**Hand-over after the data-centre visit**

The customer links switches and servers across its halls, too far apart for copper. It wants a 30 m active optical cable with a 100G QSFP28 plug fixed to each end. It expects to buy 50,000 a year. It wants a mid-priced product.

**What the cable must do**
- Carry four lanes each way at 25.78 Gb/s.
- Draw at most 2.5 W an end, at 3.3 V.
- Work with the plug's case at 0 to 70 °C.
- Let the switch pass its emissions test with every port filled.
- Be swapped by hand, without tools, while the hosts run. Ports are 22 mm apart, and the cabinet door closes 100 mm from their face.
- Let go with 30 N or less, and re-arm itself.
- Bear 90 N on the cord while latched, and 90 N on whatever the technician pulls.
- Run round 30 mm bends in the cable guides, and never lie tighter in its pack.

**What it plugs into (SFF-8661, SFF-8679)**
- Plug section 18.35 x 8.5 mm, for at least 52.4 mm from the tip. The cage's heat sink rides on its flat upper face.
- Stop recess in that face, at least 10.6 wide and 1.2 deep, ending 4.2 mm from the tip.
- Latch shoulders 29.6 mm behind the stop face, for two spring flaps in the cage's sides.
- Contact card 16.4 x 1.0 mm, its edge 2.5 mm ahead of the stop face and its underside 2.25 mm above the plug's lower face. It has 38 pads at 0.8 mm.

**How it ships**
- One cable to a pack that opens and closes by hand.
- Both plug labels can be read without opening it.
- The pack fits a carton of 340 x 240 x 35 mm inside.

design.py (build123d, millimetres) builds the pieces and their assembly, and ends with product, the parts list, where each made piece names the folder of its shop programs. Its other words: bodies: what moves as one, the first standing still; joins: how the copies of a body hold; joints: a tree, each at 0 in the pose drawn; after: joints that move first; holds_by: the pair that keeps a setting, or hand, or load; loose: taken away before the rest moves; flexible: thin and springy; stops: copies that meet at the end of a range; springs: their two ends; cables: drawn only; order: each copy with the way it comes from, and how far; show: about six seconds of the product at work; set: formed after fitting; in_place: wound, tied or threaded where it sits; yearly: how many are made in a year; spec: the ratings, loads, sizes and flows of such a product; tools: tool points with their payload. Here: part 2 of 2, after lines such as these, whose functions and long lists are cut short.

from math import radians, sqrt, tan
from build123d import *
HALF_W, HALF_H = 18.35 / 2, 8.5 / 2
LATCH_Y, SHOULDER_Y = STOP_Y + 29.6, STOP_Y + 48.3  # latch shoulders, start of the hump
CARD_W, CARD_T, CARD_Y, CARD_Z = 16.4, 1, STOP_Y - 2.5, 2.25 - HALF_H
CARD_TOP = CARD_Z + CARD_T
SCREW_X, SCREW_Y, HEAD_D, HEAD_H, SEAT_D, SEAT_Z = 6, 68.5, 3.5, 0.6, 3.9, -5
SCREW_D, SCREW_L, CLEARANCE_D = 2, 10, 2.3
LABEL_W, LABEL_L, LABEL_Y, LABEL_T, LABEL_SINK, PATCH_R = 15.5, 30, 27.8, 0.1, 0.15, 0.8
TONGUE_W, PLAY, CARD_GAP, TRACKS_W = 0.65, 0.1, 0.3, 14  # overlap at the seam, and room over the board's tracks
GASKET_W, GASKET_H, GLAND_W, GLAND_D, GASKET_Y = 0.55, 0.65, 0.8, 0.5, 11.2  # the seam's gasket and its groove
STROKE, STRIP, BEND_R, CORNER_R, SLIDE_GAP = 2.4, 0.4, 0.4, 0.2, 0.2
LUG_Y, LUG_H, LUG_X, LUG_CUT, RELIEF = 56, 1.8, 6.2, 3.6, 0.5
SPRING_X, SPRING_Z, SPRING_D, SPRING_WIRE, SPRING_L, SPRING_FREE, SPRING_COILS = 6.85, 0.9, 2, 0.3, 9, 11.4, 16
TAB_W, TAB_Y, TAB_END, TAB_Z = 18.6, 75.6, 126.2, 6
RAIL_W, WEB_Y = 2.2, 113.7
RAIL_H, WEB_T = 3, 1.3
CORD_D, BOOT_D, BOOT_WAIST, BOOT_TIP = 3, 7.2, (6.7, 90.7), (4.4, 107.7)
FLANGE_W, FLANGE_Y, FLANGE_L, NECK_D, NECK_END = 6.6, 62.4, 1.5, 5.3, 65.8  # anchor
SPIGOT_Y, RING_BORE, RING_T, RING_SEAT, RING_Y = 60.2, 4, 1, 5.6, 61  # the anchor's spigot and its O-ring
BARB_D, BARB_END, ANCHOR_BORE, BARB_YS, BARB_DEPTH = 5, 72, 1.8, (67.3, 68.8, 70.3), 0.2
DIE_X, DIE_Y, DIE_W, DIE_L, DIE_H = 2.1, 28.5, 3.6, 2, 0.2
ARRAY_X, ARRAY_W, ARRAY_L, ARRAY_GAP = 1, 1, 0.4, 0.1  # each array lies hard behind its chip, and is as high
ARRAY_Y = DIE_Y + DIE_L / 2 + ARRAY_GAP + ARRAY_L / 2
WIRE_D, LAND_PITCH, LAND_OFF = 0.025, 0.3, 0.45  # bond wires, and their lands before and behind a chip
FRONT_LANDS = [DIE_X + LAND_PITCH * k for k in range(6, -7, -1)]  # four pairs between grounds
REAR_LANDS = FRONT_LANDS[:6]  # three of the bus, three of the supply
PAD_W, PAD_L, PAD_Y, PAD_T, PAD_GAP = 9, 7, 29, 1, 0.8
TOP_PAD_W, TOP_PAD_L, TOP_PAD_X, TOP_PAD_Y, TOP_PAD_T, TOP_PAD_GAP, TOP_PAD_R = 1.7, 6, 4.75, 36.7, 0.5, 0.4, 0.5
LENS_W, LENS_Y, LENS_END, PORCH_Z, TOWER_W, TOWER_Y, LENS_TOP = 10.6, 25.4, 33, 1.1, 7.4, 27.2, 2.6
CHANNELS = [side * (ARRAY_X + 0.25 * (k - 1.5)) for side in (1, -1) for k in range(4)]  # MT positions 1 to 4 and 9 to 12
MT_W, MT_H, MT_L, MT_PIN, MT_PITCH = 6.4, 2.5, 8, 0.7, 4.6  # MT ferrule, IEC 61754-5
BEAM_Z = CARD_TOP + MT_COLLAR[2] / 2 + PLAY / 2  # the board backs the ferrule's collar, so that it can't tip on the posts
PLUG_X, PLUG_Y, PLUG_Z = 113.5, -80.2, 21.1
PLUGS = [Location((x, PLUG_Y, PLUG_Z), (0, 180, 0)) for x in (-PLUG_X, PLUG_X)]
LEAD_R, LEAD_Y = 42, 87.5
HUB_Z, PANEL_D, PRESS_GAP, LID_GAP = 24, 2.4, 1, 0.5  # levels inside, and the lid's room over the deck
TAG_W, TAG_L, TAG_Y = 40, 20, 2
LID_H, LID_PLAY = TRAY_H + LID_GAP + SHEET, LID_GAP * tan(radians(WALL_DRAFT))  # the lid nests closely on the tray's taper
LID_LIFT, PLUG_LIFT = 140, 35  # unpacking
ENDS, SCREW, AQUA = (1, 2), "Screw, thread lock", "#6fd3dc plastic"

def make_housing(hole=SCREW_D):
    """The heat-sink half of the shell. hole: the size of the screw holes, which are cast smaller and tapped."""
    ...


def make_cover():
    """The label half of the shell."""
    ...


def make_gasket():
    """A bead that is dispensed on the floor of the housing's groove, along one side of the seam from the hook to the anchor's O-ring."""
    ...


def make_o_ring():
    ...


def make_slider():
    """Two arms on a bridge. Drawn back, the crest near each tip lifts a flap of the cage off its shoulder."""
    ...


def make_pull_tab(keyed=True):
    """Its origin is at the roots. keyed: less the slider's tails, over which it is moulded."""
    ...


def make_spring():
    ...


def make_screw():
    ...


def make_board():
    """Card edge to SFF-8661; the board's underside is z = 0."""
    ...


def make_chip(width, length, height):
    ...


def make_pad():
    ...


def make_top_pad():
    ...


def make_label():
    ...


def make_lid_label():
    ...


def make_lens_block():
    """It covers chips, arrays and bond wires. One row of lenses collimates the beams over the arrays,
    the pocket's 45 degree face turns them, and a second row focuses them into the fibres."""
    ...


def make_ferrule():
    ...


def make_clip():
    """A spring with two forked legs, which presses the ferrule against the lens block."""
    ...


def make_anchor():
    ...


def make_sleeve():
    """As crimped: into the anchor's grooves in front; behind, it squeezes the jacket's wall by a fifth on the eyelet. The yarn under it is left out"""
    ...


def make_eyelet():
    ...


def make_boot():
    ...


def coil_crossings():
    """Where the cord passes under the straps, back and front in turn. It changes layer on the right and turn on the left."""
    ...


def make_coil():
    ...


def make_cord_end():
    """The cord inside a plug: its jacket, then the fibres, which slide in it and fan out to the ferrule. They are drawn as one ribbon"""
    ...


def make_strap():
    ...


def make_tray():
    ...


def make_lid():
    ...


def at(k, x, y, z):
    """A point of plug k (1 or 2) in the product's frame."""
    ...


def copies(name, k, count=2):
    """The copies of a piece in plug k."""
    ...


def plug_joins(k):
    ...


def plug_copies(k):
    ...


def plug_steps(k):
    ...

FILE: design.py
def bond_wires(k):
    top, pad, land = CARD_TOP + DIE_H, DIE_L / 2 - PLAY, DIE_L / 2 + LAND_OFF
    wires = [((side * (DIE_X + 0.9 * (x - DIE_X)), DIE_Y + way * pad, top), (side * x, DIE_Y + way * land, CARD_TOP))
             for side in (1, -1) for way, lands in ((-1, FRONT_LANDS), (1, REAR_LANDS)) for x in lands]
    wires += [((x + pole, DIE_Y + pad, top), (x + pole, ARRAY_Y - PLAY, top)) for x in CHANNELS for pole in (-0.06, 0.06)]
    return [{"d": WIRE_D, "finish": "gold", "through": [[f"plug {k}", at(k, *a), [0, 0, -1]], [f"plug {k}", at(k, *b), [0, 0, 1]]]} for a, b in wires]


def lead(k):
    """The free length of cord from the coil to plug k."""
    side, end = (-1, coil_crossings()[0]) if k == 1 else (1, coil_crossings()[-1])
    return {"d": CORD_D, "finish": AQUA, "through": [
        ["tray", list(end), [side, 0, 0]], ["tray", [side * (PLUG_X - LEAD_R), LEAD_Y, PLUG_Z], [side, 0, 0]],
        [f"plug {k}", at(k, 0, TAB_END, 0), [0, -1, 0]], [f"plug {k}", at(k, 0, BOOT_TIP[1], 0), [0, -1, 0]]]}


product = {
    "name": "100G QSFP28 active optical cable, 30 m",
    "yearly": 50000,
    "pieces": {
        "Housing": {"folder": "housing", "material": "zinc", "finish": "nickel"},
        "Cover": {"folder": "cover", "material": "zinc", "finish": "nickel"},
        "Slider": {"folder": "slider", "material": "stainless steel 304", "finish": "stainless steel"},  # quarter-hard strip
        "Pull tab": {"folder": "pull_tab", "material": "TPU", "finish": "#f0cdae plastic"},  # 64 Shore D, whose rails stretch 3% under 90 N
        "Return spring": {"folder": "return_spring", "material": "stainless steel 304", "finish": "stainless steel"},
        "Board": {"folder": "board", "material": "FR4", "finish": "#1f5c46 plastic"},  # low-loss laminate
        "Lens block": {"folder": "lens_block", "material": "PPSU", "finish": "clear"},
        "Ferrule clip": {"folder": "ferrule_clip", "material": "stainless spring steel 301", "finish": "stainless steel", "flexible": True},
        "Thermal pad": {"folder": "thermal_pad", "material": "silicone", "finish": "#9aa7b8 plastic"},  # ceramic-filled, 5 W/mK
        "Top thermal pad": {"folder": "top_pad", "material": "silicone", "finish": "#9aa7b8 plastic"},  # of the same compound
        "Anchor": {"folder": "anchor", "material": "zinc", "finish": "nickel"},
        "Crimp sleeve": {"folder": "crimp_sleeve", "material": "copper", "finish": "copper", "set": True},
        "Boot": {"folder": "boot", "material": "TPE", "finish": "#55565c plastic"},
        "Label": {"folder": "label", "material": "PET", "finish": "white plastic"},
        "Lid label": {"folder": "lid_label", "material": "PET", "finish": "white plastic"},
        "Tray": {"folder": "tray", "material": "PET", "finish": "clear"},
        "Lid": {"folder": "lid", "material": "PET", "finish": "clear", "flexible": True},  # its thin walls spring over the beads
        SCREW: {"bought": "precision pan head screw M2 x 10, head 3.5 x 0.6, cross recess, locking patch", "material": "stainless steel 304", "finish": "stainless steel",
                "threads": [{"male": True, "d": SCREW_D, "pitch": 0.4, "from": [0, 0, 0], "to": [0, 0, -SCREW_L]}]},
        "Seam gasket": {"bought": "form-in-place EMI gasket compound, silver-filled silicone, neutral cure, dispensed as a bead 0.65 high", "material": "silicone",
                        "finish": "#b9b4a6 plastic", "grams": 0.04},
        "O-ring": {"bought": "O-ring 4 x 1, conductive silicone", "material": "silicone", "finish": "#b9b4a6 plastic", "grams": 0.03},
        "Eyelet": {"bought": "tubular rivet 2 x 0.3 x 6, DIN 7340, steel", "material": "zinc steel", "finish": "zinc steel", "grams": 0.09},
        "Laser driver": {"bought": "4 x 25 Gb/s VCSEL driver chip with clock recovery, bare die, 3.3 V 1.0 W", "material": "silicon", "finish": "black plastic", "grams": 0.003},
        "Receiver amplifier": {"bought": "4 x 25 Gb/s transimpedance amplifier chip with clock recovery and filtered diode bias, bare die, 3.3 V 0.9 W",
                               "material": "silicon", "finish": "black plastic", "grams": 0.003},
        "Laser array": {"bought": "1 x 4 VCSEL array, bare die, both contacts on top, 850 nm, pitch 0.25, 0.06 W", "material": "gallium arsenide", "finish": "gold", "grams": 0.0004},
        "Photodiode array": {"bought": "1 x 4 PIN photodiode array, bare die, both contacts on top, 850 nm, pitch 0.25", "material": "gallium arsenide", "finish": "gold", "grams": 0.0004},
        "Ferrule": {"bought": "MT ferrule, 12 positions, multimode", "material": "PPS-GF40", "finish": "black plastic", "grams": 0.25},
        # The coil, both cord ends and both leads under "cables" are one unbroken cord, whose fibres cross over
        "Coil": {"bought": "optical fibre cable, 8 x OM3, aramid yarn, aqua jacket 3 mm, 30 m", "material": "PVC", "finish": AQUA, "grams": 225},
        "Cord end": {"bought": "end of the same optical fibre cable, stripped to a ribbon of 8 fibres", "material": "PVC", "finish": AQUA, "grams": 0.3, "flexible": True},
        "Strap": {"bought": "hook-and-loop strap 30 x 150", "material": "fabric", "finish": "#3c3d44 plastic", "grams": 2},
    },
    "bodies": {"tray": ["Tray-1", "Coil-1", "Strap-1", "Strap-2"], "lid": ["Lid-1", "Lid label-1"],
               **{f"plug {k}": plug_copies(k) for k in ENDS}, **{f"slider {k}": [f"Slider-{k}", f"Pull tab-{k}"] for k in ENDS}},
    "joins": [*plug_joins(1), *plug_joins(2), ["Lid label-1", "Lid-1", "glue"],
              *([strap, other, how] for strap in ("Strap-1", "Strap-2") for other, how in (("Coil-1", "tie"), ("Tray-1", "rests")))],
    "joints": [{"name": "lid", "type": "slide", "on": "tray", "moves": "lid", "at": [0, 0, LID_H], "axis": [0, 0, 1], "range": [0, LID_LIFT], "loose": True,
                "holds_by": ["Lid-1", "Tray-1"]},
               *({"name": f"unpack {k}", "type": "slide", "on": "tray", "moves": f"plug {k}", "at": at(k, 0, LATCH_Y, 0), "axis": [0, 0, 1],
                  "range": [0, PLUG_LIFT], "loose": True, "after": {"lid": LID_LIFT}} for k in ENDS),
               *({"name": f"release {k}", "type": "slide", "on": f"plug {k}", "moves": f"slider {k}", "at": at(k, 0, LUG_Y, 0), "axis": [0, 1, 0],
                  "range": [0, STROKE]} for k in ENDS)],
    "stops": [{"joint": f"release {k}", "at": end, "between": [f"Slider-{k}", f"Housing-{k}"]} for k in ENDS for end in (0, STROKE)],
    "springs": [{"copy": name, "from": [f"slider {k}", at(k, x, LUG_Y, SPRING_Z)], "to": [f"plug {k}", at(k, x, LUG_Y + SPRING_L, SPRING_Z)]}
                for k in ENDS for name, x in zip(copies("Return spring", k), (SPRING_X, -SPRING_X))],
    "cables": [cable for k in ENDS for cable in (lead(k), *bond_wires(k))],
    # The plugs are built on the two ends of the cord, which is coiled afterwards; here they are built apart from it
    "order": [*({"group": f"plug {k}", "steps": plug_steps(k)} for k in ENDS),
              {"group": "bundle", "steps": [{"put": ["Coil-1"]}, {"put": ["Strap-1", "Strap-2"], "in_place": "wound"}]},
              {"put": ["Tray-1"]}, *({"put": [part], "from": [0, 0, 1], "travel": 35} for part in ("@bundle", "@plug 1", "@plug 2", "Lid-1", "Lid label-1"))],
    "show": [{"move": {"lid": LID_LIFT}, "seconds": 1.2}, {"move": {f"unpack {k}": PLUG_LIFT for k in ENDS}, "seconds": 1},
             *({"move": {f"release {k}": pull for k in ENDS}, "seconds": 0.7 if pull else 0.3} for pull in (STROKE, 0, STROKE, 0)),
             {"move": {f"unpack {k}": 0 for k in ENDS}, "seconds": 0.8}, {"move": {"lid": 0}, "seconds": 1}],
    "spec": {"mates": [["Housing-1", "QSFP module"], ["Housing-2", "QSFP module"], ["Ferrule-1", "MT ferrule"]],
             "swap": {"pull": [0, 1, 0], "grip": "Pull tab-1", "release": "release 1", "tools": False},
             "work": [{"drive": "release 1", "by": "finger", "out": "release 1", "travel": STROKE}],
             "loads": [{"joint": "release 1", "newtons": 90}, {"on": "Pull tab-1", "newtons": 90, "way": [0, 1, 0], "at": at(1, 0, WEB_Y, TAB_Z - WEB_T / 2)},
                       {"on": "Anchor-1", "newtons": 90, "way": [0, 1, 0], "at": at(1, 0, BARB_END, 0)}],
             "volts": 3.3, "watts": 4.4, "celsius": [-40, 85]},  # 2.2 W an end; the bare cable's storage range, and it works from 0 to 70
}

if __name__ == "__main__":
    housing, cover, slider, tab, spring, screw = make_housing(), make_cover(), make_slider(), make_pull_tab(), make_spring(), make_screw()
    board, lens, ferrule, clip, pad, label = make_board(), make_lens_block(), make_ferrule(), make_clip(), make_pad(), make_label()
    anchor, sleeve, boot, cord_end, strap = make_anchor(), make_sleeve(), make_boot(), make_cord_end(), make_strap()
    die, array = make_chip(DIE_W, DIE_L, DIE_H), make_chip(ARRAY_W, ARRAY_L, DIE_H)
    gasket, o_ring, eyelet, top_pad = make_gasket(), make_o_ring(), make_eyelet(), make_top_pad()
    assembly = Compound(children=[
        *[plug * housing for plug in PLUGS],  # Housing
        *[plug * cover for plug in PLUGS],  # Cover
        *[plug * Location((x, SCREW_Y, SEAT_Z), (180, 0, 30)) * screw for plug in PLUGS for x in (SCREW_X, -SCREW_X)],  # Screw, thread lock
        *[plug * Pos(0, LABEL_Y, LABEL_SINK - HALF_H - LABEL_T) * label for plug in PLUGS],  # Label
        *[plug * slider for plug in PLUGS],  # Slider
        *[plug * Pos(0, TAB_Y) * tab for plug in PLUGS],  # Pull tab
        *[plug * Location((x, LUG_Y, SPRING_Z), (-90, 0, 0)) * spring for plug in PLUGS for x in (SPRING_X, -SPRING_X)],  # Return spring
        *[plug * Pos(0, 0, CARD_Z) * board for plug in PLUGS],  # Board
        *[plug * Pos(DIE_X, DIE_Y, CARD_TOP) * die for plug in PLUGS],  # Laser driver
        *[plug * Pos(-DIE_X, DIE_Y, CARD_TOP) * die for plug in PLUGS],  # Receiver amplifier
        *[plug * Pos(ARRAY_X, ARRAY_Y, CARD_TOP) * array for plug in PLUGS],  # Laser array
        *[plug * Pos(-ARRAY_X, ARRAY_Y, CARD_TOP) * array for plug in PLUGS],
        *[plug * Pos(0, PAD_Y, CARD_Z - PAD_T) * pad for plug in PLUGS],  # Thermal pad
        *[plug * Pos(x, TOP_PAD_Y, CARD_TOP) * top_pad for plug in PLUGS for x in (TOP_PAD_X, -TOP_PAD_X)],  # Top thermal pad
        *[plug * Location((0, 0, GLAND_D - GASKET_H / 2), (0, turn, 0)) * gasket for plug in PLUGS for turn in (0, 180)],  # Seam gasket
        *[plug * lens for plug in PLUGS],  # Lens block
        *[plug * Pos(0, LENS_END, BEAM_Z) * ferrule for plug in PLUGS],  # Ferrule
        *[plug * Pos(0, (LENS_Y + LENS_END + MT_L) / 2, 0) * clip for plug in PLUGS],  # Ferrule clip
        *[plug * anchor for plug in PLUGS],  # Anchor
        *[plug * Pos(0, FLANGE_Y - RING_T / 2) * o_ring for plug in PLUGS],  # O-ring
        *[plug * Pos(0, BARB_END) * eyelet for plug in PLUGS],  # Eyelet
        *[plug * sleeve for plug in PLUGS],  # Crimp sleeve
        *[plug * boot for plug in PLUGS],  # Boot
        *[plug * cord_end for plug in PLUGS],  # Cord end
        Location() * make_coil(),  # Coil-1
        *[Rot(0, 0, angle) * strap for angle in (0, 180)],  # Strap
        Location() * make_tray(),  # Tray-1
        Location() * make_lid(),  # Lid-1
        Pos(0, TAG_Y, LID_H - PANEL_D) * make_lid_label(),  # Lid label-1
    ])
